Subject: Welding robot arm for our frame cells

Hello,

We build welding cells for shops that make racks and bed frames. We need a floor-mounted six-axis arc welding robot arm, with wire feeder and air-cooled torch, 300 a year. The frames are open, so there is room round the torch.

It must reach 1,493 mm from the swivel axis to the wrist centre and carry 6 kg at the flange, with the load's centre up to 100 mm ahead and 80 mm aside. It should swivel through at least 300 degrees, turn its first three axes at 150 degrees a second or more, and repeat within ±0.1 mm. Welding is at 200 A with 1.2 mm wire and argon at 0.5 bar.

Our cabinet gives 220 V and 2.7 kW. The floor plate is 350 mm square, with four M12 threads on a 270 mm square and two 10 mm pins on a diagonal, 280 by 200 mm apart. Tools fit ISO 9409-1-40-4-M6. Our hoist lifts 200 kg. The arm falls under ISO 10218-1.

If the power fails, the arm must stay where it is and still know its position. If the torch hits a fixture, the arm must stop, and a new torch must weld without reteaching. The shop is dry, with spatter and grinding dust.

We aim at 12,000 euros for arm, feeder and torch, without the cabinet. A small machine shop will build it. It has 60,000 euros for tooling in all, and two fitters with a hoist, a hand press and ordinary tools.

Regards,
Purchasing, cell building

# The design

## What the joints must hold

The worst pose has both arms level and in line. I estimate 32 kg for the lower arm, 26.5 for elbow and feeder, 11 for fork and shaft, and 4 for wrist and torch.

- J2: (32 × 0.27 + 26.5 × 0.63 + 11 × 1.14 + 4 × 1.4 + 6 × 1.5 m) × 9.81 = about 515 N m.
- J3: (26.5 × 0.05 + 11 × 0.56 + 4 × 0.82 + 6 × 0.92 m) × 9.81 = about 160 N m.
- J4 and J5: the load's centre is 206 mm from the wrist centre, so 6 × 9.81 × 0.206 = 12 N m, and 4 × 9.81 × 0.095 = about 4 more for wrist and torch.
- J6: 6 × 9.81 × 0.08 = 4.7 N m.

Reach sets the links: 175 mm from swivel to shoulder, 581 to the elbow, then 135 up and 725 along the forearm.

## Where motors and torch cable go

| Choice | Taken | Rejected, and why |
|---|---|---|
| Elbow drive | at the elbow | In the turret with a parallel link: it takes 7.4 kg × 0.58 m × 9.81 = 42 N m off J2, which holds without that, and adds a rod, a crank and their bearings |
| Torch cable | outside, solid wrist | Through a hollow wrist: a 19 mm cable needs large bores in three joints. Open frames don't need it, and the price speaks against it |
| J5 and J6 motors | in the fork, with belts | In the tail, with nested shafts: it saves J3 only about 12 N m (1.1 kg moved by 0.70 m, 0.55 kg by 0.77 m) |
| J1 motor | on the swivel axis | Beside a hollow reducer: it needs another gear stage. On the axis, J1 shares J2's whole drive |
| Feeder | on the elbow | On the floor: a longer torch cable. On the elbow its middle is only 17 mm ahead of the J3 axis |

## Drives

One arc minute of play at full reach is 0.43 mm. A planetary gear with three minutes would give 1.3 mm, so J1 to J3 get cycloidal reducers. The light wrist axes get strain wave units.

| Axis | Motor, ratio | Needs, N m | Rated / peak, N m | Deg/s |
|---|---|---|---|---|
| J1 | 1.5 kW, 121 | acceleration only | 580 / 1,500 | 170 |
| J2 | 1.5 kW, 121 | 515 | 580 / 1,500 | 170 |
| J3 | 750 W, 126 | 160 | 240 / 610 | 200 |
| J4 | 200 W, 50 and belt 1.5 | 16 | 25 / 56 | 450 |
| J5 | 200 W, 80 | 16 | 24 / 51 | 320 |
| J6 | 100 W, 50 | 4.7 | 11 / 23 | 520 |

J2's motor gives 6 × 121 × 0.8 = 580 N m. At 170 deg/s it runs at 3,430 rpm of 4,000.

Every motor has a brake. J2's holds 12 × 121 = 1,450 N m and J3's 3.2 × 126 = 400. Absolute encoders keep their counts from two lithium cells. At 0.3 mA, one cell of 8.5 Ah lasts about three years, and one can be changed while the other feeds.

The reducers' own bearings carry the main links. J1's sees about 650 N m of tilting at rest from arm and load, and somewhat more with the turret; the supplier must confirm it. The J4 shaft runs in its reducer and a thin ball bearing 469 mm ahead of its output face, which takes about 330 N at rest and is rated 11.4 kN.

## Iron below the elbow, aluminium above

The hoist's 200 kg leaves room for iron in base, turret and lower arm, where it is cheap and stiff. Above the elbow every kilogram loads J2 and J3, so those castings are aluminium.

There are nine patterns to pay for. 60,000 / 9 = 6,700 euros each, less what jigs and gauges take, buys no die; whether it buys a pattern and core boxes, a foundry must quote. Welded housings would need no patterns, but much fitting and stress relief for crossed bores.

| Pieces | Material | Process, and what it asks |
|---|---|---|
| Base, turret, lower arm | ductile iron | sand cast, milled; 1.1 to 1.5° draft, 2.5 mm stock |
| Elbow housing, tail cover, forearm tube, fork, side covers, wrist body | A356 | sand cast, milled; draft or a natural taper, 2.5 mm stock |
| Connector box, hatch, shoulder cover, feeder case, cover and hood, cell clamp, lead bracket | DC01 | laser cut, some bent; clinch nuts where sheet is thin |
| Tail plate, motor plates, feeder carrier, outrigger, torch bracket, end washers | S235 | laser cut, some bent |
| Motor adapters, bearing ring, torch clamp, guard sleeve | 6061-T6 | turned; sleeve sawn |
| Pinions | 16MnCr5 | turned, hobbed, case-hardened, ground |
| J4 shaft | S355 | turned ends welded to tube, then ground |
| Trunnion, cross shaft, tool flange | C45 | turned; bearing seats ground |
| Stop posts, elbow stop | 42CrMo4 | turned; elbow stop milled |
| Torch bush, flange insulator | phenolic laminate | turned |
| Torch body | brass | turned |
| Elbow cover | PA12 | sintered from powder, no tool |
| Battery board | FR4 | etched, soldered |

The lower arm is a closed box with 7 mm walls, 143 by 82 mm at mid-length. J2's peak torque stresses it below 20 MPa, so stiffness governs.

The main bought parts are motors, reducers, belts, pulleys, mitre gears, bearings, seals, wire drive, swan neck and shock sensor.

## Stops that a runaway axis meets

J1 to J3 end on rubber buffers. J1's range is ±165 degrees, with rubber contact at ±167. J3's buffer runs round the elbow drum at 115 mm radius. I estimate that a full-speed overrun pushes on it with 18 kN; this is to be tested.

## A torch that gives way and comes back

A sprung plate trips at 8 N m. The nozzle is 196 mm ahead of its pivot, so 8 / 0.196 = 41 N from the side stops the arm. A push straight along the nozzle has a lever of only 66 mm and needs about 120 N. Pins locate sensor, clamp and torch, to bring the wire's tip back after a swap. The key pin's 0.05 mm of play shifts it by about 0.1 mm; the swan neck's tolerance comes on top, and its maker must state it before a new torch can be said to weld without reteaching. A laminate bush, a disc, screw bushes and a ceramic dowel keep welding current from the bearings.

## Cables across six moving joints

Three trunks roll in a loop inside the base drum, bent at 82 mm radius. The harness then meets J2 and J3 on their axes, where it only twists. J2 turns 122.5 degrees either side of mid-range; over 0.75 m of free loop that is 163 degrees a metre, in cable made for 180. The leads of the J5 and J6 motors run through the hollow J4 shaft, where they twist by up to 170 degrees over 0.6 m; their life is to be tested.

## Assembly and service

1. The J1 reducer goes under the turret, both go onto the base, and the output is screwed from below.
2. J1 motor, J2 reducer, lower arm and J2 motor follow.
3. The elbow comes with its reducer, then its motor.
4. J4 shaft, forearm tube, fork, wrist and belts are fitted.
5. Harness, covers, feeder and torch close the job.

Belts are tensioned by sliding motor plates. Notches set the zeros with a 4 mm gauge. Three lifting points carry the folded arm's 172 kg; each M8 eye is rated for 200 even sideways.

## Check against the brief

| Target | Verdict |
|---|---|
| Reach 1,493 mm | met: 175 + 581 + 737.5 = 1,493.5 mm; a lower arm of 580 mm would miss it by half a millimetre |
| 6 kg, offset load | torques met at rest, J2 with only 11% in hand; the tilting load on J1's bearing is to be confirmed |
| 150 deg/s | met in short moves: 170, 170, 200. Lifting the outstretched arm at 150 takes 515 × 2.62 / 0.8 = 1.7 kW, more than J2's 1.5 kW motor gives for long. How soon each axis gets up to speed under the power cap is to be tested |
| Swivel 300 degrees | met: 330 |
| ±0.1 mm | to be tested |
| 200 A, 1.2 mm wire, argon | swan neck and current socket are rated for 200 A, wire drive and tip for 1.2 mm; heat and gas flow to be tested |
| 220 V, 2.7 kW | 220 V met; motor ratings add up to 4.25 kW, so the draw in a real cycle is to be tested, and the controller's power limit must be set to 2.7 kW, which slows the run-up of J1 or J2 even alone: peak torque at 150 deg/s takes 1,500 × 2.62 = 3.9 kW |
| Floor plate, flange | met; the foot is 315 mm square, with holes for M12 on 270 mm and pin holes 280 by 200 mm apart; the flange has four M6 on a 40 mm circle |
| 200 kg | met: 155 kg specified; my sum by links gives 172, to be weighed |
| ISO 10218-1 | missed so far: the stops of J1 and J2 still have to be worked out; the rest is to be assessed |
| Power failure | met at rest by cells and brakes (J2 1,450 N m against 515, J3 400 against 160); the run-on from full speed is to be tested |
| Torch collision | to be tested; the plate's 8° of tilt give the nozzle 196 × sin 8° = 27 mm, so the speed from which the arm stops within that must be worked out |
| Dust and spatter | partly: the gears are sealed. Bare joints would let dust in, so the battery hatch and the covers of arm, tail and fork are set on non-setting butyl sealant, renewed whenever they are opened. Turret and drum stand 2 mm apart, and a felt ring fills the gap; it is cut back at J1's zero notch and adds a little drag to J1. The feeder's case has open vents, so its dust must be cleaned out regularly. Harness and torch cable lie bare to spatter and need a flame-resistant sleeve, which isn't in the model yet |
| Two fitters | to be tested on the first arm; 300 a year leave them 2 × 1,700 / 300 = about 11 hours for each |
| 12,000 and 60,000 euros | not costed, and quotes for patterns, castings and bought parts are needed before release; served by sand casting, the shared J1/J2 drive and the outside torch cable |

Weak spots that stay open:

- The harness loops stand 250 to 300 mm off the arm's far side without support and can snag. They need a sprung holder, still to be designed.
- The junction block in the tail is no catalogue part. If no maker offers it, a bracket with separate connectors must replace it.
- The first iron castings must be sectioned for shrinkage.

## Stops that may not hold a runaway arm

A J3 overrun ends at about +79 degrees by estimate, and the wrist would touch the turret near +83. At +79 the 18 kN push the elbow stop along its flat on the hub with 14.6 kN and pull it off with 10.6. The pull, with its lever, loads each of the two M10 screws with about 15 kN. The push acts 53 mm above the flat and tips the stop over its foot's edge, 66 mm from the farther screw, which adds up to 14.6 × 53 / 66 = 11.7 kN there. Together that is the 27 or so that a screw of class 8.8 clamps with, so these are of class 12.9 and tightened to clamp with about 45 each. But by friction they hold only 0.15 × (90 − 10.6) = 11.9 kN, so two hardened 12 mm pins, 24 mm apart, carry the push into the hub. It acts 30 mm to one side of them: each takes 14.6 / 2 = 7.3 kN along the flat and 14.6 × 30 / 24 = 18.3 kN across it, together 19.7 kN or 174 N/mm² of shear. Their pressure on the hub's iron has still to be worked out.

Full-speed overruns of J1 and J2 are untested. J1's post, sleeve, socket and dog, J2's post, sleeve and socket behind, and the deck's buffer and lug in front must be worked out for 6 kg on the outstretched arm, then tested. The test in front needs a raised base, as the wrist there hangs (581 + 737.5) × cos 25° − 385 = 810 mm below the foot.

The model that follows doesn't yet have stops for J1 and J2 that are sized in this way. They, and the pin pressure and test of J3's, hold up its release.

design.py (build123d, millimetres) builds the pieces and their assembly, and ends with product, the parts list, where each made piece names the folder of its shop programs. Its other words: bodies: what moves as one, the first standing still; joins: how the copies of a body hold; joints: a tree, each at 0 in the pose drawn; holds_by: the pair that keeps a setting, or hand, or load; couples: gears, screws, belts and cables; cables: drawn only; order: each copy with the way it comes from, and how far; show: about six seconds of the product at work; stands: false if it is held, hung or bolted down; mounted: what a wall, door or bench holds; part_of: the larger machine; yearly: how many are made in a year; spec: the ratings, loads, sizes and flows of such a product; turn: leaves its place by turning; drives: what moves each axis; tools: tool points with their payload. Part 1 of 5:

FILE: design.py
"""Six-axis arc welding robot, 6 kg, 1,493 mm reach, with wire feeder and air-cooled torch."""
import math
from bisect import bisect
from functools import cache
from itertools import accumulate
from typing import NamedTuple

from build123d import *


# ---------------------------------------------------------------- skeleton
# In each link x points forward, y to the motors' side and z up.
J2_X, J2_Z = 175, 385  # shoulder axis, from the swivel axis and the floor
ARM_LENGTH = 581  # shoulder to elbow
ELBOW_RISE = 135  # elbow to the forearm's axis
J5_X = 725  # elbow to the wrist centre
POSE = {"J1": -25, "J2": -8, "J3": -9, "J4": 0, "J5": 69, "J6": -20}  # from arm upright, forearm level, flange forward
RANGE = {"J1": (-165, 165), "J2": (-90, 155), "J3": (-200, 70), "J4": (-170, 170), "J5": (-120, 120), "J6": (-360, 360)}

BASE = Rot(0, 0, -90)
TURRET = BASE * Rot(0, 0, POSE["J1"])
ARM = TURRET * Pos(J2_X, 0, J2_Z) * Rot(0, POSE["J2"], 0)
HOUSING = ARM * Pos(0, 0, ARM_LENGTH) * Rot(0, POSE["J3"], 0) * Pos(0, 0, ELBOW_RISE)
FOREARM = HOUSING * Rot(POSE["J4"], 0, 0)
WRIST = FOREARM * Pos(J5_X, 0, 0) * Rot(0, POSE["J5"], 0)
FLANGE = WRIST * Rot(POSE["J6"], 0, 0)

STOCK = 2.5  # machining stock on the castings
DRAFT, DRUM_DRAFT = 1.5, 1.1
DRUM_LEAN = math.tan(math.radians(DRUM_DRAFT))
LEAD_IN = 0.5  # also breaks the milled edges that a hand meets
PLAY = 0.04  # comes off the diameter of a spigot
K5 = 0.01  # goes onto the diameter of a ground bearing seat
STRADDLE = 0.1  # a side, where sheet straddles two milled faces
ZERO_MARK = (4, 3, 14)  # width, depth, length; with its axis at zero, a 4 mm gauge enters a notch in each link
PITCH = {3: 0.5, 4: 0.7, 5: 0.8, 6: 1, 8: 1.25, 10: 1.5, 12: 1.75}
CLEARANCE = {3: 3.4, 4: 4.5, 5: 5.5, 6: 6.6, 8: 9, 10: 11, 12: 14}
COUNTERBORE = {3: 6.5, 4: 8, 5: 10, 6: 11, 8: 15, 10: 18}
HEAD = {3: (5.5, 2.5), 4: (7, 3), 5: (8.5, 4), 6: (10, 5), 8: (13, 6), 10: (16, 8), 12: (18, 10)}  # ISO 4762: head, key
CLINCH = {3: (4.2, 6.3, 1.5), 4: (5.4, 7.9, 2), 5: (6.4, 8.7, 2)}  # self-clinching nuts: hole, body, height
KEYWAY = {3: (1.8, 1.4), 4: (2.5, 1.8), 6: (3.5, 2.8)}  # DIN 6885: depth in the shaft and in the hub
KEYS = {8: (3, 14), 10: (3, 10), 11: (4, 16), 19: (6, 25), 22: (6, 45)}  # by shaft: width, length; 8 takes the key of a frame 40 servo
UP = (Align.CENTER, Align.CENTER, Align.MIN)
DOWN = (Align.CENTER, Align.CENTER, Align.MAX)
CUT, ASIDE = Mode.SUBTRACT, Mode.PRIVATE
FLIP = Rot(180, 0, 0)


# ---------------------------------------------------------------- features
def facing(way, x=0, y=0, z=0):
    """A place whose z points along the named axis. Its own x and y are y, z on an X face and x, z on a Y face; y is reversed on -X, +Y and -Z."""
    z_dir = {"X": Vector(1, 0, 0), "Y": Vector(0, 1, 0), "Z": Vector(0, 0, 1)}[way[1]] * (1 if way[0] == "+" else -1)
    return Plane((x, y, z), (0, 1, 0) if way[1] == "X" else (1, 0, 0), z_dir).location


def ring(circle, count, start=0):
    return [(circle / 2 * math.cos(a), circle / 2 * math.sin(a)) for a in (math.radians(start + 360 * k / count) for k in range(count))]


def grid(a, b):
    return [(i * a / 2, j * b / 2) for i, j in ((1, 1), (-1, 1), (-1, -1), (1, -1))]


def outline(points, plane=Plane.XZ):
    """A polygon; a third number rounds its corner."""
    with BuildSketch(plane) as sketch:
        Polygon(*[p[:2] for p in points], align=None)
        for p in points:
            if len(p) > 2:
                fillet(sketch.vertices().sort_by_distance((*p[:2], 0))[0], p[2])
    return sketch.sketch


def spin(profile, at=Location(), mode=Mode.ADD):
    """Revolves a profile of (radius, height) about the z axis of a place."""
    return revolve(at * outline(profile), Axis(at), mode=mode)


def rod(d, start, end, at=Location(), mode=Mode.ADD):
    with Locations(at * Pos(0, 0, min(start, end))):
        Cylinder(d / 2, abs(end - start), align=UP, mode=mode)


def block(x, y, z, mode=Mode.ADD):
    with Locations((min(x), min(y), min(z))):
        Box(*(abs(b - a) for a, b in (x, y, z)), align=Align.MIN, mode=mode)


def drafted(points, near, far):
    """A prism across the parting y = 0, from a side view of (x, z), with draft both ways."""
    side = outline(points).face()
    add([Solid.extrude_taper(side if side.normal_at().Y * y > 0 else -side, (0, y, 0), DRAFT) for y in (near, far)])


def stepped(*steps):
    """The outside of a turned piece from (diameter, from, to), with a lead-in at each corner."""
    points = []
    for k, (d, start, end) in enumerate(steps):
        before, after = (steps[i][0] if 0 <= i < len(steps) else 0 for i in (k - 1, k + 1))
        points += [(d / 2 - LEAD_IN, start), (d / 2, start + LEAD_IN)] if d > before + 1.5 else [(d / 2, start)]
        points += [(d / 2, end - LEAD_IN), (d / 2 - LEAD_IN, end)] if d > after + 1.5 else [(d / 2, end)]
    return points


def bored(*steps):
    """The inside of a turned piece from (diameter, from, to), with a lead-in at each mouth and shoulder."""
    points = []
    for k, (d, start, end) in enumerate(steps):
        before, after = (steps[i][0] if 0 <= i < len(steps) else math.inf for i in (k - 1, k + 1))
        points += [(d / 2 + LEAD_IN, start), (d / 2, start + LEAD_IN)] if d < before - 1.5 else [(d / 2, start)]
        points += [(d / 2, end - LEAD_IN), (d / 2 + LEAD_IN, end)] if d < after - 1.5 else [(d / 2, end)]
    return points


class Turned(NamedTuple):
    """A round piece along z: steps (diameter, from, to) outside and inside."""
    outside: list
    inside: list = []


def turn(piece):
    ends = [(0, piece.outside[0][1]), (0, piece.outside[-1][2])]
    spin(stepped(*piece.outside) + (bored(*piece.inside) or ends)[::-1])


def strip(points, t):
    """The section of a sheet bent at a radius of one thickness; its outside runs anticlockwise through the points."""
    normals = [Vector(a[1] - b[1], b[0] - a[0]).normalized() for a, b in zip(points, points[1:])]
    inner = [Vector(*p) + (m + n) * (t / (1 + m.dot(n))) for p, m, n in zip(points, normals[:1] + normals, normals + normals[-1:])]
    inner = [(v.X, v.Y) for v in inner[::-1]]
    return [points[0], *[(*p, 2 * t) for p in points[1:-1]], points[-1], inner[0], *[(*p, t) for p in inner[1:-1]], inner[-1]]


def flank(module, teeth, backlash):
    """Radius and half angle of a 20 degree involute tooth at its root, base, pitch and tip circles."""
    pitch = module * teeth / 2
    base = pitch * math.cos(math.radians(20))
    roll = lambda r: math.tan(a := math.acos(min(base / r, 1))) - a
    return [(r, (math.pi * module / 2 - backlash) / (2 * pitch) + roll(pitch) - roll(r)) for r in (pitch - 1.25 * module, base, pitch, pitch + module)]


def toothed(tooth, teeth, z):
    """The outline of a gear at the height z, with a tooth on +x."""
    edges, step = [], 2 * math.pi / teeth
    for k in range(teeth):
        turns = [(r, -a) for r, a in tooth] + tooth[::-1] + [(tooth[0][0], step - tooth[0][1])]
        p = [Vector(r * math.cos(k * step + a), r * math.sin(k * step + a), z) for r, a in turns]
        edges += [Edge.make_line(*p[:2]), Edge.make_three_point_arc(*p[1:4]), Edge.make_line(*p[3:5]), Edge.make_three_point_arc(*p[4:7]), Edge.make_line(*p[6:8]), Edge.make_line(*p[7:])]
    return Face(Wire(edges))


class Holes(NamedTuple):
    """A pattern of holes in a face, whose z points out of the metal. Depths count from that face."""
    at: Location
    spots: list
    d: float
    depth: float
    pitch: float = 0  # tapped
    seat: tuple = ()  # counterbore: diameter, depth, and how far above the face it starts
    through: bool = True
    reamed: bool = False

    @property
    def drilled(self):
        return self.depth if self.through else self.depth + 3 * self.pitch + self.reamed

    @property
    def drill_size(self):
        return round(self.d - self.pitch + 0.001, 1) if self.pitch else round(self.d - 0.2 * self.reamed, 2)

    def places(self, lift=0):
        """Where a screw's head bears, on a part as thick as lift."""
        return [self.at * Pos(x, y, lift - (self.seat[1] if self.seat else 0)) for x, y in self.spots]

    def threads(self):
        return [{"male": False, "d": self.d, "pitch": self.pitch, "from": tuple(p.position), "to": tuple((p * Pos(0, 0, -self.depth)).position)} for p in self.places()]


def tapped(at, spots, size, depth, through=False, pitch=0):
    return Holes(at, spots, size, depth, pitch or PITCH[size], through=through)


def clear(at, spots, size, depth, sink=None, above=1):
    return Holes(at, spots, CLEARANCE[size], depth, seat=() if sink is None else (COUNTERBORE[size], sink, above))


def pinned(at, spots, size, depth, through=False):
    """H7, for dowel pins."""
    return Holes(at, spots, size, depth, through=through, reamed=True)


def clinched(at, spots, size, t):
    """Holes for self-clinching nuts, which are pressed in from behind."""
    return Holes(at, spots, CLINCH[size][0], t)


def drill(*patterns):
    for h in patterns:
        with Locations(*[h.at * Pos(x, y) for x, y in h.spots]):
            Cylinder(h.d / 2, h.depth, align=DOWN, mode=CUT)
            if h.drilled > h.depth:
                Cylinder(h.drill_size / 2, h.drilled, align=DOWN, mode=CUT)
        if h.seat:
            with Locations(*h.places()):
                Cylinder(h.seat[0] / 2, h.seat[1] + h.seat[2], align=UP, mode=CUT)


class Bore(NamedTuple):
    """A milled bore in a face, whose z points out of the metal. One that fits is H7 and has a lead-in."""
    at: Location
    d: float
    depth: float
    fits: bool = True


def bore(*bores):
    for b in bores:
        mouth = [(b.d / 2, -LEAD_IN), (b.d / 2 + LEAD_IN, 0)] if b.fits else [(b.d / 2, 0)]
        spin([(0, 0), (0, -b.depth), (b.d / 2, -b.depth), *mouth], b.at, CUT)


class Land(NamedTuple):
    """A round face that is milled to size, and the spigot (diameter, height) left standing on it."""
    at: Location
    d: float
    spigot: tuple = ()


def face_off(*lands):
    for land in lands:
        r, top = land.d / 2, 12
        if land.spigot:
            s, h = (land.spigot[0] - PLAY) / 2, land.spigot[1]
            spin([(s, 0), (r, 0), (r, top), (s - LEAD_IN - 3, top), (s - LEAD_IN - 3, h + 3), (s, h - LEAD_IN)], land.at, CUT)
        else:
            rod(land.d, 0, top, land.at, CUT)


def notch(*places):
    """Zero marks; each runs out of its face along the x of its place."""
    wide, deep, long = ZERO_MARK
    for at in places:
        with BuildSketch(at) as mark:
            with Locations((long / 2, 0)):
                SlotCenterToCenter(long, wide)
        extrude(mark.sketch, amount=-deep, mode=CUT)


def key_place(shaft, middle):
    """z = 0 is the floor of a keyway on the +x side of a shaft along z."""
    return facing("+X", shaft / 2 - KEYWAY[KEYS[shaft][0]][0], 0, middle)


def shaft_keyway(shaft, middle):
    add(key_place(shaft, middle) * make_key(shaft), mode=CUT)


def hub_keyway(shaft, start, end):
    width = KEYS[shaft][0]
    block((0, shaft / 2 + KEYWAY[width][1]), (-width / 2, width / 2), (start, end), CUT)


def groove(inner, outer, start, end, at=Location()):
    """A ring-shaped cut between two diameters."""
    spin([(inner / 2, start), (outer / 2, start), (outer / 2, end), (inner / 2, end)], at, CUT)


def radial(at, angle, r):
    return at * Rot(0, 0, angle) * Pos(r, 0)


def blend(part, solid, radius):
    """Adds a solid, with a fillet where it meets what stood before."""
    before = part.part
    add(solid)
    fillet(list(new_edges(before, solid, combined=part.part)), radius)


# ---------------------------------------------------------------- lofted bodies
def section(x, y0, y1, z0, z1, n, slope):
    """The outline across X at x, widest at z = 0. n: 2 an ellipse, 6 nearly square. Both halves lean in by slope, the draft."""
    y, half, edges = (y0 + y1) / 2, (y1 - y0) / 2, []
    for high in (z1, z0):
        lean = min(slope * abs(high), 0.6 * half)
        turns = [k * math.pi / 400 for k in range(401)]
        rise = [abs(math.sin(t)) ** (2 / n) if 0 < k < 400 else 0 for k, t in enumerate(turns)]
        fine = [Vector(x, y + (half - lean * r) * math.copysign(abs(math.cos(t)) ** (2 / n), math.cos(t)), high * r) for t, r in zip(turns, rise)]
        run = [0, *accumulate((b - a).length for a, b in zip(fine, fine[1:]))]
        spots = [(bisect(run, s := run[-1] * k / 12) - 1, s) for k in range(1, 12)]
        points = [fine[0], *(fine[i] + (fine[i + 1] - fine[i]) * ((s - run[i]) / (run[i + 1] - run[i])) for i, s in spots), fine[-1]]
        ways = [Vector(0, -lean, way * high).normalized() * (run[-1] / 12) for way in (1, -1)]
        edges.append(Edge.make_spline(points, ways, parameters=list(range(13)), scale=False))
    return Wire(edges)


def even(rows, count):
    """Rows at even steps, on curves that pass through the given ones and never overshoot them."""
    steps = [math.hypot(b[0] - a[0], max(abs(v - u) for u, v in zip(a[1:5], b[1:5]))) for a, b in zip(rows, rows[1:])]
    rates = [[(v - u) / h for u, v in zip(a, b)] for a, b, h in zip(rows, rows[1:], steps)]
    slopes = [rates[0], *([2 * p * q / (p + q) if p * q > 0 else 0 for p, q in zip(a, b)] for a, b in zip(rates, rates[1:])), rates[-1]]
    out = []
    for i in range(count):
        s, k = i * sum(steps) / (count - 1), 0
        while k < len(steps) - 1 and s > steps[k]:
            s, k = s - steps[k], k + 1
        t, h = s / steps[k], steps[k]
        out.append([(1 + 2 * t) * (1 - t) ** 2 * a + t * (1 - t) ** 2 * h * p + t * t * (3 - 2 * t) * b + t * t * (t - 1) * h * q for a, b, p, q in zip(rows[k], rows[k + 1], slopes[k], slopes[k + 1])])
    return out


def body(rows, at, wall=0, draft=DRAFT, count=14):
    """A smooth solid along the X of a plane, through rows (x, y0, y1, z0, z1, n). With wall: the room inside it."""
    def slope(k, i):
        a, b = rows[max(k - 1, 0)], rows[min(k + 1, len(rows) - 1)]
        return (b[i] - a[i]) / (b[0] - a[0])
    inner = [(r[0], *(r[i] + wall * math.hypot(1, slope(k, i)) * (1 if i % 2 else -1) for i in range(1, 5)), r[5]) for k, r in enumerate(rows)]
    return Solid.make_loft([at * section(*r, math.tan(math.radians(draft))) for r in even(inner, count)])


def upright(rows):
    """Rows (x, bottom, top, half width, n) of a body that is symmetric about y = 0, for the plane XZ."""
    return [(x, z0, z1, -w, w, n) for x, z0, z1, w, n in rows]


# ---------------------------------------------------------------- motors and reducers, in catalogue sizes
LEADS = ("power", "brake", "encoder")


class Servo(NamedTuple):
    """An AC servo motor; z = 0 is its flange's face, the shaft points to +z and the plugs to +x."""
    watts: int
    frame: float
    length: float
    flange: float  # thickness
    pilot: tuple  # diameter, height
    circle: float
    screw: int
    shaft: tuple  # diameter, length
    plug: float  # across
    way: str  # in which the leads leave
    kg: float

    @property
    def spots(self):
        return ring(self.circle, 4, 45)

    @property
    def holes(self):
        return clear(facing("-Z", z=-self.flange), self.spots, self.screw, self.flange)

    @property
    def stations(self):
        """Ends of the stator, the brake and the encoder, behind the flange's face."""
        return [-round(self.length * share) for share in (0.7, 0.86, 1)]

    def socket(self, lead):
        """Where a lead's plug stands; those that point along the motor stand side by side."""
        stator, brake, end = self.stations
        z, aside = {"power": (stator + 0.7 * self.plug, 0), "brake": ((stator + brake) / 2, 1), "encoder": ((brake + end) / 2, -1)}[lead]
        return facing(self.way, (self.frame + self.plug) / 2, aside * (self.plug + 1) * (self.way == "+Z"), z)

    def mouth(self, lead):
        return self.socket(lead) * Pos(0, 0, 1.2 * self.plug)


SERVO_130 = Servo(1500, 130, 230, 12, (110, 5), 145, 8, (22, 57), 24, "+Y", 8.2)
SERVO_80 = Servo(750, 80, 205, 8, (70, 3), 90, 6, (19, 35), 15, "+Z", 3.4)
SERVO_60 = Servo(200, 60, 96, 6, (50, 3), 70, 4, (11, 30), 9, "+Y", 1.1)
SERVO_40 = Servo(100, 40, 92, 6, (30, 2.5), 46, 4, (8, 25), 8, "-Y", 0.55)


class Cycloid(NamedTuple):
    """A main joint's drive, along z from the reducer's output face toward the motor."""
    servo: Servo
    ratio: int
    length: float
    body: float
    flange: tuple  # diameter, from, to
    case_bolts: tuple  # circle, count, size
    output: float
    output_bolts: tuple
    pilot: float  # recess in the output face
    adapter: tuple  # thickness, spigot, diameter
    seal: tuple  # shaft, outside, width
    spline: tuple  # module, teeth
    pinion: tuple  # from the motor's face: start, end of the hub, start of the teeth, end
    inlet: float  # radius of the grease inlet in the case's end face; the outlets are in the output's recess
    kg: float

    @property
    def motor(self):
        return facing("-Z", z=self.length + self.adapter[0])

    @property
    def seal_seat(self):
        """In the adapter; the seal ends 1 mm short of the motor's pilot."""
        return self.adapter[0] - self.servo.pilot[1] - 1 - self.seal[2]

    @property
    def key(self):
        """The motor's shaft, and the middle of its key."""
        return self.servo.shaft[0], (self.pinion[0] + self.servo.shaft[1]) / 2

    @property
    def case_spots(self):
        return ring(*self.case_bolts[:2], 15)

    @property
    def output_spots(self):
        return ring(*self.output_bolts[:2], 180 / self.output_bolts[1])

    @property
    def grease_spots(self):
        return ring(self.pilot - 20, 2)

    def case_pin(self, seat):
        return pinned(seat, [(-self.case_bolts[0] / 2, 0)], LINK_PIN[0], LINK_PIN[1] / 2)

    def output_pin(self, seat):
        return pinned(seat, [(self.output_bolts[0] / 2, 0)], LINK_PIN[0], LINK_PIN[1] / 2)

    @property
    def case_holes(self):
        return clear(facing("-Z", z=self.flange[1]), self.case_spots, self.case_bolts[2], self.flange[2] - self.flange[1])

    @property
    def output_holes(self):
        return tapped(facing("-Z"), self.output_spots, self.output_bolts[2], 2 * self.output_bolts[2])

    @property
    def motor_holes(self):
        return tapped(facing("+Z", z=self.length), self.servo.spots, self.servo.screw, 17, True)


BIG = Cycloid(SERVO_130, 121, 76, 166, (196, 12, 32), (181, 12, 8), 136, (104, 10, 10), 70, (24, 120, 165), (50, 72, 8), (2, 20), (7, 23, 40, 60), 72, 9.4)
SMALL = Cycloid(SERVO_80, 126, 70, 112, (140, 10, 26), (126, 12, 6), 92, (68, 8, 8), 44, (16, 74, 108), (45, 62, 8), (1.5, 24), (4, 16, 30, 40), 47, 4.0)
SPIGOT = 4  # height of the spigots that centre the links on the reducers
J1_Z, J2_Y, J3_Y = 105, -95, -82  # the three output faces
GREASE_THREAD, GREASE_WAY = (8, 1), 4  # DIN 906 M8 x 1
LINK_PIN = (6, 16)  # ISO 2338; one clocks each link to a reducer's case or output
PIN_SLOT = 0.6  # length between centres, where a pin must not fight a pilot or another pin


class Wave(NamedTuple):
    """A strain wave unit with its crossed roller bearing and input shaft, along z from its output face toward the input."""
    ratio: int
    body: float
    length: float
    rim: tuple  # the case's flange or pilot: diameter, from, to
    output: tuple  # diameter, how far it stands out
    recess: tuple  # in the output face: diameter, depth
    output_bolts: tuple  # circle, count, size
    case_bolts: tuple
    shaft: tuple  # diameter, end
    bore: float
    kg: float

    @property
    def case_spots(self):
        return ring(*self.case_bolts[:2], 180 / self.case_bolts[1])

    @property
    def output_spots(self):
        return ring(*self.output_bolts[:2], 180 / self.output_bolts[1])

    @property
    def case_holes(self):
        if self.rim[0] > self.body:
            return clear(facing("+Z", z=self.rim[2]), self.case_spots, self.case_bolts[2], self.rim[2] - self.rim[1])
        return clear(facing("-Z", z=self.output[1]), self.case_spots, self.case_bolts[2], self.length - self.output[1])

    @property
    def output_holes(self):
        return tapped(facing("-Z"), self.output_spots, self.output_bolts[2], 10, True)


J4_WAVE = Wave(50, 74, 44.5, (95, 11, 19), (62, 2), (34, 4), (50, 8, 4), (84, 12, 3), (34, 50.5), 21, 1.33)
J5_WAVE = Wave(80, 70, 29, (84, 24, 29), (50, 4), (14, 3), (28, 6, 5), (77, 8, 3), (8, 50), 0, 0.7)
J6_WAVE = Wave(50, 64, 26, (48, 26, 29), (48, 2), (20, 3), (40, 8, 3), (56, 8, 3), (10, 68), 0, 0.5)
J4_OUTPUT_X, J5_OUTPUT_Y = -39, -33

# HTD 3M belts, 9 wide
BELT_PITCH, BELT_WIDTH, BELT_BACK, BELT_LAND, BELT_TOOTH = 3, 9, 0.8, 0.38, 1.15
PULLEY_HUB, PULLEY_FLANGE, PULLEY_FACE = (24, 7.5), 1.2, 10.3
PULLEY_MIDDLE = PULLEY_HUB[1] + PULLEY_FLANGE + PULLEY_FACE / 2
PULLEY_TEETH, J4_PULLEY_TEETH = 30, 45
PULLEY_GAP = 9  # from a motor's face to its pulley
KEY_MIDDLE = {shaft: 1 + length / 2 for shaft, (_, length) in KEYS.items()}  # from the hub's end of a pulley or mitre gear
J4_CENTRES, J5_CENTRES, J6_CENTRES = 48.2, 189, 117
WIDE_BEARING, SMALL_BEARING = (60, 78, 10), (10, 22, 6)  # 6812, 6900
WIDE_BALL, WIDE_SEAL = 4.8, (60, 80, 8)

# Each hard stop is a steel post under a thick rubber sleeve; those of J1 and J2 stand in bored sockets
STOP_D, STOP_SOCKET, STOP_BOSS, STOP_SEAT = 28, 26, 52, 10
STOP_H = {"short": 24, "tall": 39, "elbow": 26}
# Rubber-lined P-clips hold the harness
TRUNK_D, HARNESS_D, BUNDLE_D = 26, 16, 12
CLIP_W, CLIP_WALL, CLIP_TAB, CLIP_REACH = 12, 2.3, 1.8, 7


def clip_hole(at, d, depth, through=False):
    """A clip's place lies on the face, under its cable, which runs along y; the screw stands on +x."""
    return tapped(at, [(d / 2 + CLIP_REACH, 0)], 5, depth, through)


# ---------------------------------------------------------------- base
FOOT, FOOT_T, FOOT_R = 315, 18, 6
DRUM_R, DRUM_WALL, DRUM_TOP, DRUM_BLEND = 154, 8, 186, 8
PEDESTAL_PLATE = 24
DUCT_X, DUCT_W, DUCT_TOP, DUCT_MOUTH = -160, 106, 178.5, (30, 150)  # the connector box covers the mouth
DUCT_PAD = (-126, 28)  # front and lower edge of the milled pads that the box is screwed to
J1_STOP_R, SHELF_R = 185, 38  # the shelf carries the swivel stop and the box's gasket
FOOT_GATE = 50  # width of the land where the gate is milled off
TRUNK_R, TRUNK_CLIP = 117, 120  # radius and angle at which base and turret clamp the rolling loop
ANCHORS, ANCHOR_FACE = clear(facing("-Z"), grid(270, 270), 12, FOOT_T), FOOT_T - 1.5
ANCHOR_SEATS = Holes(facing("+Z", z=ANCHOR_FACE), ANCHORS.spots, ANCHORS.d, ANCHOR_FACE, seat=(26, 0, 4))
FOOT_PINS = pinned(facing("-Z"), grid(280, 200)[::2], 10, 12)  # locate the robot on its floor plate
JACKING_HOLES = tapped(facing("+Z", z=FOOT_T), grid(210, 285), 8, FOOT_T + STOCK, through=True)  # for levelling screws
J1_CLOCK = Rot(0, 0, 60)  # turns the grease drain to the far side, out of the loop's way
J1_ZERO_AT = 65  # degrees from the front, on the far side
BASE_LAND = Land(facing("+Z", z=J1_Z), 156, (BIG.pilot, SPIGOT))
BASE_BOLTS = clear(J1_CLOCK * facing("-Z", z=J1_Z - PEDESTAL_PLATE), BIG.output_spots, 10, PEDESTAL_PLATE, sink=0, above=8)
BASE_PIN, BASE_ZERO = BIG.output_pin(J1_CLOCK * BASE_LAND.at), radial(facing("+Z", z=DRUM_TOP), -J1_ZERO_AT, DRUM_R - 4)
# J1 is filled at its motor, and drains through two risers under the reducer's outlets, a gallery and a tube through the drum
BASE_GREASE = tapped(J1_CLOCK * facing("-Z", z=J1_Z - PEDESTAL_PLATE - 2), BIG.grease_spots, GREASE_THREAD[0], PEDESTAL_PLATE + 2 + SPIGOT, True, GREASE_THREAD[1])
DRAIN, DRAIN_TUBE = J1_CLOCK * facing("-X", -77, 0, 94), (10, 88)
DRAIN_PORT = tapped(DRAIN, [(0, 0)], GREASE_THREAD[0], 12, pitch=GREASE_THREAD[1])
GALLERY = Holes(DRAIN * Pos(0, 0, -DRAIN_PORT.drilled), DRAIN_PORT.spots, DRAIN_PORT.drill_size, 87)
DRAIN_WAY = Holes(DRAIN * Pos(0, 0, DRAIN_TUBE[1] - 10), GALLERY.spots, DRAIN_TUBE[0] + 0.5, 12)
BASE_EARTH = tapped(facing("+Y", -173, SHELF_R, 164), [(0, 0)], 6, 13)  # masked round it
BASE_SOCKET = Bore(facing("+Z", -J1_STOP_R, 0, DRUM_TOP), STOP_D, STOP_SOCKET)
BASE_STOP = tapped(BASE_SOCKET.at * Pos(0, 0, -STOP_SOCKET), [(0, 0)], 8, DRUM_TOP - STOP_SOCKET - DUCT_MOUTH[1], True)
BASE_CLIP = clip_hole(radial(facing("+Z", z=FOOT_T), TRUNK_CLIP, TRUNK_R), TRUNK_D, 10)
BOX_SCREWS = [(-134, z) for z in (48, 96, 144)]
BASE_BOX_HOLES = [tapped(facing("-Y", y=-DUCT_W), BOX_SCREWS, 6, 14, True), tapped(facing("+Y", y=DUCT_W), [(x, -z) for x, z in BOX_SCREWS], 6, 14, True)]


def round_the_stop(r, z, front=-DRUM_R + DRUM_WALL):
    """A tongue from the drum, centred on the swivel stop."""
    with BuildSketch(Plane.XY.offset(z)) as tongue:
        with Locations((-J1_STOP_R, 0)):
            Circle(r)
            Rectangle(J1_STOP_R + front, 2 * r, align=(Align.MIN, Align.CENTER))
    return tongue.sketch


@cache
def base_skin():
    lean, top = DRUM_LEAN, DRUM_TOP + STOCK
    with BuildPart() as base:
        spin([(0, FOOT_T), (DRUM_R + 2 * DRUM_BLEND, FOOT_T), (DRUM_R, FOOT_T + 0.5, DRUM_BLEND), (DRUM_R - lean * (top - FOOT_T), top), (0, top)])
        with BuildSketch(Plane.XY.offset(FOOT_T)) as foot:
            RectangleRounded(FOOT, FOOT, FOOT_R)
        extrude(amount=top - FOOT_T, taper=DRUM_DRAFT, mode=Mode.INTERSECT)
        extrude(foot.sketch, amount=-FOOT_T - STOCK, taper=DRUM_DRAFT)
        block((0, FOOT / 2), (-FOOT_GATE / 2, FOOT_GATE / 2), (-STOCK, FOOT_T))
        block((DUCT_X, -80), (1 - DUCT_W, DUCT_W - 1), (FOOT_T, DUCT_TOP))
        block((DUCT_X, DUCT_PAD[0]), (-DUCT_W - STOCK, DUCT_W + STOCK), (DUCT_PAD[1], DUCT_TOP))
        extrude(round_the_stop(SHELF_R, DUCT_MOUTH[1]), amount=DUCT_TOP - DUCT_MOUTH[1])
        extrude(round_the_stop(STOP_BOSS / 2, DUCT_TOP), amount=top - DUCT_TOP)
    return base.part


@cache
def base_room():
    """The ring-shaped room in which the harness unrolls, and its way out to the rear."""
    inner, (sill, lintel) = DRUM_R - DRUM_WALL, DUCT_MOUTH
    with BuildPart() as room:
        spin([(104, FOOT_T, 6), (inner, FOOT_T, 2.5), (inner - 3, DRUM_TOP + 30), (0, DRUM_TOP + 30), (0, J1_Z + SPIGOT), (BIG.pilot / 2 + STOCK, J1_Z + SPIGOT),
              (BIG.pilot / 2 + STOCK + 1, J1_Z + STOCK), (75, J1_Z + STOCK), (77, J1_Z - PEDESTAL_PLATE, 10)])
        with BuildSketch(Plane.YZ.offset(DUCT_X - 30)):
            with Locations((0, (sill + lintel) / 2)):
                RectangleRounded(2 * DUCT_W - 24, lintel - sill, 10)
        extrude(amount=85)
    return room.part


@cache
def base_pocket():
    with BuildPart() as pocket:
        spin([(0, -STOCK), (96, -STOCK), (96, 8, 8), (67, J1_Z - PEDESTAL_PLATE - 2, 4), (0, J1_Z - PEDESTAL_PLATE - 2)])
    return pocket.part


def make_base():
    with BuildPart() as base:
        add(base_skin())
        add([base_room(), base_pocket()], mode=CUT)
        face_off(Land(facing("-Z"), 2 * FOOT), Land(facing("+Z", z=DRUM_TOP), 2 * FOOT), BASE_LAND)
        for way in (1, -1):
            block((DUCT_X, DUCT_PAD[0]), (way * DUCT_W, way * FOOT), (DUCT_PAD[1], DUCT_TOP), CUT)
        bore(BASE_SOCKET)
        drill(ANCHORS, ANCHOR_SEATS, FOOT_PINS, JACKING_HOLES, BASE_BOLTS, BASE_PIN, BASE_GREASE, GALLERY, DRAIN_PORT, DRAIN_WAY, BASE_EARTH, BASE_STOP, BASE_CLIP, *BASE_BOX_HOLES)
        notch(BASE_ZERO)
    return base.part


# ---------------------------------------------------------------- turret
SKIRT_R, SKIRT_Z, DECK_R, DECK_Z = 156, DRUM_TOP + 2, 159, 230
SHOULDER_R, SHOULDER_NEAR, SHOULDER_FAR, RECESS_R = 107, 48, J2_Y + 3, 94
NECK_REAR, NECK_NEAR, NECK_FAR = 56, SHOULDER_NEAR - 5, SHOULDER_FAR + 5
TOWER_FRONT, TOWER_W, TOWER_TOP = -15, 92, 335
WELL_R, COLLAR_TOP = 87, 318  # the J1 motor stands in the well
EYE_X, EYE_Y, EYE_Z, EYE_PAD = 132, -81, 498, (-69, -91)
SKIRT_TOP, DOG_X, DOG_W, DOG_ROOT_W = 212, (150, 188), 30, 42  # the dog of the swivel stop is cast on
J1_SEAT_Z, J2_SEAT_Y = J1_Z + BIG.flange[2], J2_Y + BIG.flange[2]
PILOT_DEPTH = 24  # of the bores that centre the reducers' cases
CHIMNEY_X, CHIMNEY = -117, (34, 60)
J2_STOP = facing("-Y", J2_X - 115, J2_Y - 10, J2_Z - 80)  # meets the arm behind
# The arm's front edge comes down on a buffer on the deck's far side; the seat leans by its lug's draft
LUG_Y, LUG_LEAN = (-80, -152), 67.5
LUG = Pos(93, LUG_Y[0], 248) * Rot(0, LUG_LEAN, 0)
LUG_HOLE = tapped(LUG * Rot(DRAFT, 0, 0) * Pos(0, -48), [(0, 0)], 8, 22)
J1_SEAT, J2_SEAT = facing("-Z", z=J1_SEAT_Z), facing("-Y", J2_X, J2_SEAT_Y, J2_Z)
TURRET_LANDS = {"skirt": Land(facing("-Z", z=SKIRT_Z), 2 * SKIRT_R + 2), "J1": Land(J1_SEAT, 210), "J2": Land(facing("-Y", J2_X, SHOULDER_FAR, J2_Z), 2 * SHOULDER_R + 4),
                "eye": Land(facing("+Z", EYE_X, EYE_Y, EYE_Z), 100), "tower": Land(facing("+Z", CHIMNEY_X, 0, TOWER_TOP), 124)}
J1_BORE, J2_BORE = Bore(J1_SEAT, BIG.body, PILOT_DEPTH + 5), Bore(J2_SEAT, BIG.body, PILOT_DEPTH + 2)
J2_RELIEF = Bore(TURRET_LANDS["J2"].at, BIG.flange[0] + 2, J2_SEAT_Y - SHOULDER_FAR, False)
J1_CASE_HOLES, J2_CASE_HOLES = tapped(J1_SEAT, BIG.case_spots, 8, 17), tapped(J2_SEAT, BIG.case_spots, 8, 17)
J1_CASE_PIN, J2_CASE_PIN = BIG.case_pin(J1_SEAT), BIG.case_pin(J2_SEAT)
J1_ZERO, J2_ZERO = radial(TURRET_LANDS["skirt"].at, J1_ZERO_AT, DRUM_R - 4), radial(TURRET_LANDS["J2"].at, 180, SHOULDER_R - 11)
EYE_HOLE = tapped(TURRET_LANDS["eye"].at, [(0, 0)], 8, 15)
# Two more eyes are screwed in for a three-leg sling, with the arm folded (J1 0, J2 -50, J3 70)
LIFT_HOLES = [Holes(facing("+Z", *spot), [(0, 0)], 8, 14, PITCH[8], (22, 0, 5)) for spot in ((10, 125, DECK_Z + 2.5), (-95, -66, TOWER_TOP - 4.5))]
ENTRY_HOLES = tapped(TURRET_LANDS["tower"].at, ring(78, 2, 90), 5, 10)
LOOP_PORTS = tapped(facing("+Z", z=DECK_Z + 6), ring(246, 18, 250)[:2], GREASE_THREAD[0], 16, True, GREASE_THREAD[1])  # for greasing the harness loop
TURRET_SOCKET, TURRET_STOP = Bore(J2_STOP, STOP_D, STOP_SOCKET), tapped(J2_STOP * Pos(0, 0, -STOP_SOCKET), [(0, 0)], 8, 20, True)
DECK_CLIP = clip_hole(radial(facing("-Z", z=SKIRT_TOP + 1), -TRUNK_CLIP, TRUNK_R), TRUNK_D, 10)
TOWER_CONE = (DECK_R - 1, DECK_Z - 9), (155, TOWER_TOP - 6)  # foot and head of its round back: radius, height
TOWER_LEAN = math.degrees(math.atan2(TOWER_CONE[0][0] - TOWER_CONE[1][0], TOWER_CONE[1][1] - TOWER_CONE[0][1]))
TOWER_CLIP = clip_hole(radial(Pos(0, 0, TOWER_CONE[0][1]), 205, TOWER_CONE[0][0]) * Rot(0, -TOWER_LEAN, 0) * facing("+X", z=40) * Rot(0, 0, 90), HARNESS_D, 14, True)


@cache
def turret_skin():
    shoulder, lean = facing("+Y", J2_X, 0, J2_Z), DRUM_LEAN
    far = SHOULDER_FAR - STOCK
    with BuildPart() as turret:
        spin([(0, J1_SEAT_Z - STOCK), (101, J1_SEAT_Z - STOCK), (101, SKIRT_Z - STOCK), (SKIRT_R, SKIRT_Z - STOCK), (SKIRT_R, SKIRT_TOP), (DECK_R, SKIRT_TOP + 3),
              (DECK_R, DECK_Z, 6), (WELL_R + 13, DECK_Z + 8, 14), (WELL_R + 9, COLLAR_TOP, 4), (0, COLLAR_TOP)])
        with BuildPart():  # the neck flares from the deck to the shoulder
            spin([(0, DECK_Z - 9), (DECK_R - 4, DECK_Z - 9), (DECK_R + 4, DECK_Z + 8), (215, DECK_Z + 36, 80), (292, DECK_Z + 131), (0, DECK_Z + 131)])
            with BuildPart(mode=Mode.INTERSECT):
                drafted([(NECK_REAR, 200), (320, 200), (320, 300), (J2_X, J2_Z - 38), (100, J2_Z - 38), (NECK_REAR, COLLAR_TOP + 3, 8)], NECK_NEAR, NECK_FAR)
            fillet([e for e in edges() if not NECK_FAR + 0.1 < e.center().Y < NECK_NEAR - 0.1 and e.center().X > 120 and DECK_Z - 8 < e.center().Z < J2_Z - 40], 8)
        spin([(0, DECK_Z - 4), (60, DECK_Z - 4), (60, DECK_Z + 2), (30, DECK_Z + 16, 30), (7, DECK_Z + 68), (0, DECK_Z + 68)], Pos(84, NECK_NEAR - 8))  # blends the neck into the deck
        spin([(0, far), (SHOULDER_R + far * lean, far), (SHOULDER_R, 0), (SHOULDER_R - SHOULDER_NEAR * lean, SHOULDER_NEAR, 4), (0, SHOULDER_NEAR)], shoulder)
        with BuildPart():  # the tower leads the harness out
            spin([(0, DECK_Z - 9), TOWER_CONE[0], (*TOWER_CONE[1], 16), (60, TOWER_TOP + 2), (0, TOWER_TOP + 2)])
            with BuildPart(mode=Mode.INTERSECT):
                drafted([(-200, 200), (TOWER_FRONT, 200), (TOWER_FRONT, 400), (-200, 400)], TOWER_W, -TOWER_W)
            fillet([e for e in edges() if abs(e.center().Y) > TOWER_W - 0.1 and e.center().Z > DECK_Z], 6)
        drafted([(CHIMNEY_X - 24, 300), (CHIMNEY_X + 26, 300), (CHIMNEY_X + 26, TOWER_TOP + STOCK + 1.5), (CHIMNEY_X - 24, TOWER_TOP + STOCK + 1.5)], 48, -48)
        pad = [(EYE_X - 14, 460), (J2_X + 26, 460), (J2_X + 26, 486), (EYE_X + 22, EYE_Z + STOCK), (EYE_X - 14, EYE_Z + STOCK, 3)]  # of the lifting eye
        extrude(outline(pad, Plane.XZ.offset(-EYE_PAD[0])), amount=EYE_PAD[0] - EYE_PAD[1], dir=(0, -1, 0), taper=DRAFT)
        drafted([(140, SKIRT_TOP), (DOG_X[1] + 3, SKIRT_TOP), (DOG_X[1] + 3, DECK_Z + 6, 5), (140, DECK_Z + 22)], DOG_ROOT_W / 2, -DOG_ROOT_W / 2)
        drafted([(DOG_X[0], SKIRT_Z + 2), (DOG_X[1], SKIRT_Z + 2, 3), (DOG_X[1], SKIRT_TOP + 2), (DOG_X[0], SKIRT_TOP + 2)], DOG_W / 2, -DOG_W / 2)
        spin([(0, -60), (STOP_BOSS / 2 + 1.5, -60), (STOP_BOSS / 2, STOCK), (0, STOCK)], J2_STOP)
        low, high = ((LUG * Pos(x, 0)).position for x in (28, -24))
        lug = [(40, low.Z), (low.X, low.Z, 3), (high.X, high.Z, 3), (58, high.Z - 6, 8)]
        extrude(outline(lug, Plane.XZ.offset(-LUG_Y[0])), amount=LUG_Y[0] - LUG_Y[1], dir=(0, -1, 0), taper=DRAFT)
    return turret.part


@cache
def turret_room():
    """Under the deck: the motor's well, the ring over the harness loop and the chimney."""
    pilot = BIG.body / 2 - STOCK
    with BuildPart() as room:
        spin([(0, 100), (pilot, 100), (pilot, J1_SEAT_Z + PILOT_DEPTH), (WELL_R, J1_SEAT_Z + PILOT_DEPTH + 8), (WELL_R, COLLAR_TOP + 8), (WELL_R - 22, COLLAR_TOP + 30), (0, COLLAR_TOP + 30)])
        with BuildPart():
            rod(2 * WELL_R, COLLAR_TOP, TOWER_TOP + 5)
            block((WELL_R - 10, 100), (-100, 100), (200, 400), CUT)
        spin([(101, SKIRT_Z - 10), (146, SKIRT_Z - 10), (146, DECK_Z - 11, 6), (101, DECK_Z - 6, 6)])
        with Locations(DECK_CLIP.at * Pos(6, 0)):  # pad of the clip
            Box(50, 2 * CLIP_W, 15, align=DOWN, mode=CUT)
        with BuildPart():
            spin([(WELL_R + 9, 205), (145, 205), (142, TOWER_TOP - 18, 8), (WELL_R + 9, TOWER_TOP - 18, 6)])
            block((-200, TOWER_FRONT - 20), (-TOWER_W + 10, TOWER_W - 10), (200, 400), Mode.INTERSECT)
        with BuildSketch(Plane.XY.offset(300)):
            with Locations((CHIMNEY_X, 0)):
                RectangleRounded(*CHIMNEY, 8)
        extrude(amount=TOWER_TOP - 300 + 30)
        extrude(outline([(60, 244), (150, 244, 6), (182, 269, 4), (130, 269), (100, 284), (60, 284)], Plane.XZ.offset(-NECK_NEAR + 12)), amount=NECK_NEAR - NECK_FAR - 38, dir=(0, -1, 0))
    return room.part


@cache
def shoulder_room():
    pilot, relief, seat = BIG.body / 2 - STOCK, J2_RELIEF.d / 2 - STOCK, J2_SEAT_Y - STOCK
    with BuildPart() as room:
        spin([(0, SHOULDER_FAR - 30), (relief, SHOULDER_FAR - 30), (relief, seat), (pilot, seat), (pilot, J2_SEAT_Y + PILOT_DEPTH), (RECESS_R, J2_SEAT_Y + PILOT_DEPTH + 8, 5),
              (RECESS_R, SHOULDER_NEAR + 25), (0, SHOULDER_NEAR + 25)], facing("+Y", J2_X, 0, J2_Z))
    return room.part


def make_turret():
    with BuildPart() as turret:
        add(turret_skin())
        add([turret_room(), shoulder_room()], mode=CUT)
        skirt = TURRET_LANDS["skirt"]
        spin([(130, 0), (skirt.d / 2, 0), (skirt.d / 2, 12), (130, 12)], skirt.at, CUT)
        face_off(*(land for name, land in TURRET_LANDS.items() if name != "skirt"))
        face_off(Land(J2_STOP, STOP_BOSS + 2))
        bore(J1_BORE, J2_RELIEF, J2_BORE, TURRET_SOCKET)
        drill(J1_CASE_HOLES, J2_CASE_HOLES, J1_CASE_PIN, J2_CASE_PIN, EYE_HOLE, *LIFT_HOLES, ENTRY_HOLES, LOOP_PORTS, TURRET_STOP, LUG_HOLE, DECK_CLIP, TOWER_CLIP)
        notch(J1_ZERO, J2_ZERO)
    return turret.part


# ---------------------------------------------------------------- lower arm
ARM_PARTING, ARM_WALL = -132, 7
ARM_PLANE = Plane((0, ARM_PARTING, 0), (0, 0, 1), (0, 1, 0))
ARM_ROWS = [  # along the arm: rear, front, outer and inner face from the parting, fullness
    (10, -58, 98, -56, 20, 5), (90, -49, 106, -62, 22, 5), (180, -42, 109, -62, 23, 5), (300, -35, 108, -56, 26, 5),
    (390, -37, 102, -47, 30, 5), (456, -41, 94, -41, 34, 5), (506, -49, 85, -38, 37, 5), (571, -52, 63, -35, 38, 5)]


class Hub(NamedTuple):
    """An end of the lower arm; y counts from the forearm's plane."""
    drive: Cycloid
    z: float
    r: float
    inner: float
    outer: float
    edge: float  # radius
    plate: float  # under the screws' heads
    opening: float
    cover: float  # diameter
    cover_circle: float  # of its screws
    zero_angle: float

    def face(self, side):
        return facing("+Y", 0, self.inner, self.z) if side == "inner" else facing("-Y", 0, self.outer, self.z)

    @property
    def lands(self):
        return Land(self.face("inner"), 2 * self.r + 4, (self.drive.pilot, SPIGOT)), Land(self.face("outer"), 2 * self.r - self.edge / 2)

    @property
    def bolts(self):
        return clear(facing("-Y", 0, self.inner - self.plate, self.z), self.drive.output_spots, self.drive.output_bolts[2], self.plate, sink=0, above=4)

    @property
    def grease(self):
        return tapped(facing("-Y", 0, self.inner - self.plate - 2, self.z), self.drive.grease_spots, GREASE_THREAD[0], self.plate + 2 + SPIGOT, True, GREASE_THREAD[1])

    @property
    def pin(self):
        return self.drive.output_pin(self.face("inner"))

    @property
    def zero(self):
        return radial(self.face("inner"), self.zero_angle, self.r - 7)

    @property
    def cover_holes(self):
        return tapped(self.face("outer"), ring(self.cover_circle, 4, 45), 4, 9)


SHOULDER_HUB = Hub(BIG, 0, 103, J2_Y, -198, 26, 24, 126, 156, 142, 180)
ELBOW_HUB = Hub(SMALL, ARM_LENGTH, 73, J3_Y, -178, 14, 18, 86, 116, 98, 135)
HUBS = (SHOULDER_HUB, ELBOW_HUB)
ARM_EARTH = tapped(SHOULDER_HUB.grease.at, [(0, 0)], 6, 12)
ARM_GATE = (36, 22)  # the land where the gate is milled off
# A steel stop, screwed to a flat on the elbow's hub, carries the J3 buffer round the housing's drum
J3_STOP_R, J3_STOP_ANGLE, HUB_FLAT, ELBOW_BUFFER = 115, 65, 62, 68
STOP_FOOT, STOP_NOSE, STOP_T = (76, 15), (24, 16), 32  # foot: width, height; nose: width, reach past the post
J3_STOP = radial(facing("+Y", 0, J3_Y - 8, ARM_LENGTH), -J3_STOP_ANGLE, J3_STOP_R)
STOP_SOLE, STOP_SPOTS = facing("+X", HUB_FLAT - J3_STOP_R, 0, -STOP_T / 2), ring(56, 2)
FLAT_END, ARM_STOP = -STOP_T - 1, tapped(J3_STOP * STOP_SOLE, STOP_SPOTS, 10, 17)
STOP_PIN, STOP_PIN_SPOTS = (12, 28), ring(24, 2)  # ISO 8734; they carry the buffer's push into the hub
ARM_STOP_PINS = pinned(J3_STOP * STOP_SOLE, STOP_PIN_SPOTS, STOP_PIN[0], STOP_PIN[1] / 2)


@cache
def arm_skin():
    lean = DRUM_LEAN
    with BuildPart() as arm:
        add(body(ARM_ROWS, ARM_PLANE))
        for hub in HUBS:
            inner, outer, pilot = hub.inner + STOCK, hub.outer - STOCK, hub.drive.pilot / 2 + STOCK
            drum = [(0, outer), (hub.r - lean * (ARM_PARTING - outer), outer, hub.edge), (hub.r, ARM_PARTING), (hub.r - lean * (inner - ARM_PARTING), inner),
                    (pilot + 1, inner), (pilot, hub.inner + SPIGOT), (0, hub.inner + SPIGOT)]
            blend(arm, spin(drum, facing("+Y", z=hub.z), ASIDE), 12)
        with BuildPart():
            rod(2 * SHOULDER_HUB.r + 0.4, ARM_PARTING, ARM_PARTING + ARM_GATE[1], facing("+Y"))
            block((-ARM_GATE[0] / 2, ARM_GATE[0] / 2), (-300, 0), (-200, -60), Mode.INTERSECT)
    return arm.part


@cache
def arm_room():
    """The harness runs through the arm from hub to hub."""
    with BuildPart() as room:
        add(body(ARM_ROWS, ARM_PLANE, ARM_WALL))
        block((-200, 200), (-300, 0), (74, ARM_LENGTH - 50), Mode.INTERSECT)
        for hub in HUBS:
            floor, roof, wide = hub.inner - hub.plate - 2, hub.outer + 14, hub.r - 10
            cove = hub.edge - 8  # the plate feeds the hub's wall through it as the casting freezes
            spin([(0, floor), (wide, floor, cove), (wide, roof, hub.edge - 4), (hub.opening / 2, roof), (hub.opening / 2, hub.outer - 30), (0, hub.outer - 30)], facing("+Y", z=hub.z))
        with BuildPart(mode=CUT):  # a pad backs the stop's flat
            with Locations(J3_STOP * Pos(HUB_FLAT - J3_STOP_R - 10, 0, FLAT_END - ARM_WALL)):
                Box(40, STOP_FOOT[0] + 30, STOP_T, align=UP)
            rod(ELBOW_HUB.opening, ELBOW_HUB.outer, 0, facing("+Y", z=ARM_LENGTH), CUT)
    return room.part


def make_lower_arm():
    with BuildPart() as arm:
        add(arm_skin())
        add(arm_room(), mode=CUT)
        for hub in HUBS:
            face_off(*hub.lands)
            drill(hub.bolts, hub.pin, hub.grease, hub.cover_holes)
            notch(hub.zero)
        with Locations(J3_STOP * Pos(HUB_FLAT - J3_STOP_R + 10, 0, FLAT_END)):
            Box(20, 2 * ELBOW_HUB.r, 2 * STOP_T, align=UP, mode=CUT)
        drill(ARM_EARTH, ARM_STOP, ARM_STOP_PINS)
    return arm.part


# ---------------------------------------------------------------- elbow housing; its origin lies on the forearm's axis
HOUSING_REAR, HOUSING_NOSE, HOUSING_WALL = -106, 305, 7
ELBOW_R, ELBOW_NEAR, ELBOW_FAR, ELBOW_RECESS_R = 79, 65, J3_Y + 3, 68

BARREL_ROWS = upright([(HOUSING_REAR - STOCK, -59, 64, 61, 3.2), (-20, -59, 66, 61, 3.2), (30, -58, 62, 59, 2.7), (90, -56, 56, 56, 2.1), (170, -54, 54, 54, 2), (HOUSING_NOSE + SPIGOT + STOCK, -52, 52, 52, 2)])
WEB_ROWS = upright([(HOUSING_REAR - STOCK, -114, 10, 44, 4.5), (-60, -135, 10, 46, 4.5), (0, -185, 10, 49, 4.5), (45, -185, 5, 47, 4.5), (110, -127, -5, 40, 4.5), (176, -62, -15, 32, 4.5)])
PAD_X, PAD_W, PAD_FOOT, PAD_TOP = (-97, 72), 42, 59.5, 76  # carries the feeder; its sides are milled
J3_SEAT_Y, J4_SEAT_X = J3_Y + SMALL.flange[2], J4_OUTPUT_X - J4_WAVE.rim[1]
NOSE_SPIGOT, NOSE_BORE = (92, SPIGOT), 65
# The two faces of a dog, cast solid with drum and web, meet the buffer just past the ends of J3
J3_DOG_W, J3_DOG_X, J3_DOG_Y = 92, (HOUSING_REAR + 0.5, -50), (-40, J3_Y - 6)
# The harness crosses the lower arm's plane ahead of the elbow, where the arm never comes, and runs back close beside the barrel
CROSSING_X, OUTRIGGER_X, OUTRIGGER_Y, OUTRIGGER_Z, OUTRIGGER_T = 185, (154, 196), (-57, -192), 12, 6
OUTRIGGER_PAD, HARNESS_Y, HARNESS_Z = -79, -76, OUTRIGGER_Z + OUTRIGGER_T + CLIP_WALL + HARNESS_D / 2
OUTRIGGER_HOLES = tapped(facing("+Z", sum(OUTRIGGER_X) / 2, -68, OUTRIGGER_Z), ring(24, 2), 6, 12)
FLANK_CLIP = clip_hole(facing("-Y", 40, HARNESS_Y + HARNESS_D / 2 + CLIP_WALL, HARNESS_Z) * Rot(0, 0, 90), HARNESS_D, 10)
J3_SEAT, J4_SEAT, REAR_FACE = facing("-Y", 0, J3_SEAT_Y, -ELBOW_RISE), facing("-X", J4_SEAT_X), facing("-X", HOUSING_REAR)
ELBOW_LAND, NOSE_LAND = Land(facing("-Y", 0, ELBOW_FAR, -ELBOW_RISE), 2 * ELBOW_R + 4), Land(facing("+X", HOUSING_NOSE), 116, NOSE_SPIGOT)
J3_RELIEF, J3_BORE = Bore(ELBOW_LAND.at, SMALL.flange[0] + 2, J3_SEAT_Y - ELBOW_FAR, False), Bore(J3_SEAT, SMALL.body, PILOT_DEPTH)
J4_RELIEF, J4_BORE = Bore(REAR_FACE, J4_WAVE.rim[0] + 3, J4_SEAT_X - HOUSING_REAR, False), Bore(J4_SEAT, J4_WAVE.body, 14)
J3_CASE_HOLES = tapped(J3_SEAT, SMALL.case_spots, 6, 16)
J3_CASE_PIN, J3_ZERO = SMALL.case_pin(J3_SEAT), radial(ELBOW_LAND.at, -ELBOW_HUB.zero_angle, ELBOW_R - 11)
J4_CASE_HOLES = tapped(J4_SEAT, J4_WAVE.case_spots, 3, 12, True)
TAIL_PLATE_SPOTS = [(39, 41), (-39, 41), (26, -94), (-26, -94)]
REAR_HOLES = tapped(REAR_FACE, [(y, -z) for y, z in TAIL_PLATE_SPOTS], 5, 12)
NOSE_SPOTS = ring(77, 6)
NOSE_HOLES = tapped(facing("+X", HOUSING_NOSE + NOSE_SPIGOT[1]), NOSE_SPOTS, 6, 15)
PAD_SPOTS = [(-8, 67), (56, 67)]
PAD_HOLES = {"far": tapped(facing("-Y", y=-PAD_W), PAD_SPOTS, 6, 16), "near": tapped(facing("+Y", y=PAD_W), [(x, -z) for x, z in PAD_SPOTS], 6, 16)}
PAD_WAYS = [Holes(holes.at, holes.spots, 5, PAD_W) for holes in PAD_HOLES.values()]  # the tap drills meet in the middle


@cache
def housing_skin():
    lean, far = DRUM_LEAN, ELBOW_FAR - STOCK
    with BuildPart() as housing:
        add(body(WEB_ROWS, Plane.XZ))
        drum = [(0, far), (ELBOW_R + far * lean, far), (ELBOW_R, 0), (ELBOW_R - ELBOW_NEAR * lean, ELBOW_NEAR, 4), (0, ELBOW_NEAR)]
        blend(housing, spin(drum, facing("+Y", z=-ELBOW_RISE), ASIDE), 10)
        blend(housing, body(BARREL_ROWS, Plane.XZ), 8)
        drafted([(PAD_X[0], 35), (PAD_X[1], 35), (PAD_X[1], PAD_TOP, 6), (PAD_X[0], PAD_TOP, 6)], PAD_W + STOCK, -PAD_W - STOCK)
        dog = [(sum(J3_DOG_X) / 2 + x, z - ELBOW_RISE, 3) for x, z in grid(J3_DOG_X[1] - J3_DOG_X[0], J3_DOG_W)]
        extrude(outline(dog, Plane.XZ.offset(-J3_DOG_Y[0])), amount=J3_DOG_Y[0] - J3_DOG_Y[1], dir=(0, -1, 0), taper=DRAFT)
        (rear, front), top, (x, y, z) = OUTRIGGER_X, OUTRIGGER_Z + STOCK + 1, FLANK_CLIP.at.position
        for pad, face in (([(rear - 2, -9, 4), (front + 2, -9, 4), (front + 2, top), (rear - 2, top)], OUTRIGGER_PAD), ([(x + a, z + b + 9, 5) for a, b in grid(20, 30)], y)):
            extrude(outline(pad, Plane.XZ.offset(32)), amount=-face - 32, dir=(0, -1, 0), taper=DRAFT)
    return housing.part


@cache
def housing_room():
    """The bays of the J4 belt and the J4 shaft, with the reducer's bulkhead between them."""
    with BuildPart() as room:
        add([body(BARREL_ROWS, Plane.XZ, HOUSING_WALL - 1), body(WEB_ROWS, Plane.XZ, HOUSING_WALL)])
        block((HOUSING_REAR + 16, HOUSING_NOSE - 18), (-100, 100), (-200, 100), Mode.INTERSECT)
        block((J4_SEAT_X - STOCK, J4_SEAT_X + 12), (-100, 100), (-200, 100), CUT)
        block((WEB_ROWS[-1][0] - 20, 200), (-100, 100), (-200, -46), CUT)
        rod(2 * ELBOW_R - 4, -100, 100, facing("+Y", z=-ELBOW_RISE), CUT)
        block((-200, 200), (-100, 100), (-300, -ELBOW_RISE + 6), CUT)
        rod(J4_WAVE.body - 2 * STOCK, J4_SEAT_X - 10, J4_SEAT_X + 20, facing("+X"))
        rod(J4_RELIEF.d - 2 * STOCK, HOUSING_REAR - 30, HOUSING_REAR + 20, facing("+X"))
        rod(46, HOUSING_REAR - 30, HOUSING_REAR + 20, facing("+X", z=-J4_CENTRES))
        rod(NOSE_BORE, HOUSING_NOSE - 25, HOUSING_NOSE + 30, facing("+X"))
    return room.part


@cache
def elbow_room():
    pilot, relief, seat = SMALL.body / 2 - STOCK, J3_RELIEF.d / 2 - STOCK, J3_SEAT_Y - STOCK
    with BuildPart() as room:
        spin([(0, ELBOW_FAR - 25), (relief, ELBOW_FAR - 25), (relief, seat), (pilot, seat), (pilot, J3_SEAT_Y + PILOT_DEPTH - 2), (ELBOW_RECESS_R, J3_SEAT_Y + PILOT_DEPTH + 6, 5),
              (ELBOW_RECESS_R, ELBOW_NEAR + 25), (0, ELBOW_NEAR + 25)], facing("+Y", z=-ELBOW_RISE))
    return room.part


def make_elbow_housing():
    with BuildPart() as housing:
        add(housing_skin())
        add([housing_room(), elbow_room()], mode=CUT)
        face_off(Land(REAR_FACE, 260), ELBOW_LAND, Land(NOSE_HOLES.at, NOSE_LAND.d), NOSE_LAND)
        for way in (1, -1):
            block(PAD_X, (way * PAD_W, way * (PAD_W + 20)), (PAD_FOOT, PAD_TOP), CUT)
        block((OUTRIGGER_X[0] - 4, OUTRIGGER_X[1] + 4), (OUTRIGGER_Y[0] + 1, OUTRIGGER_Y[1]), (OUTRIGGER_Z, OUTRIGGER_Z + 10), CUT)
        bore(J3_RELIEF, J3_BORE, J4_RELIEF, J4_BORE)
        drill(J3_CASE_HOLES, J3_CASE_PIN, J4_CASE_HOLES, REAR_HOLES, NOSE_HOLES, *PAD_HOLES.values(), *PAD_WAYS, OUTRIGGER_HOLES, FLANK_CLIP)
        notch(J3_ZERO)
    return housing.part


OUTRIGGER_CLIP = clip_hole(facing("+Z", CROSSING_X, OUTRIGGER_Y[1] + 10, OUTRIGGER_Z + OUTRIGGER_T) * Rot(0, 0, 180), HARNESS_D, OUTRIGGER_T, True)
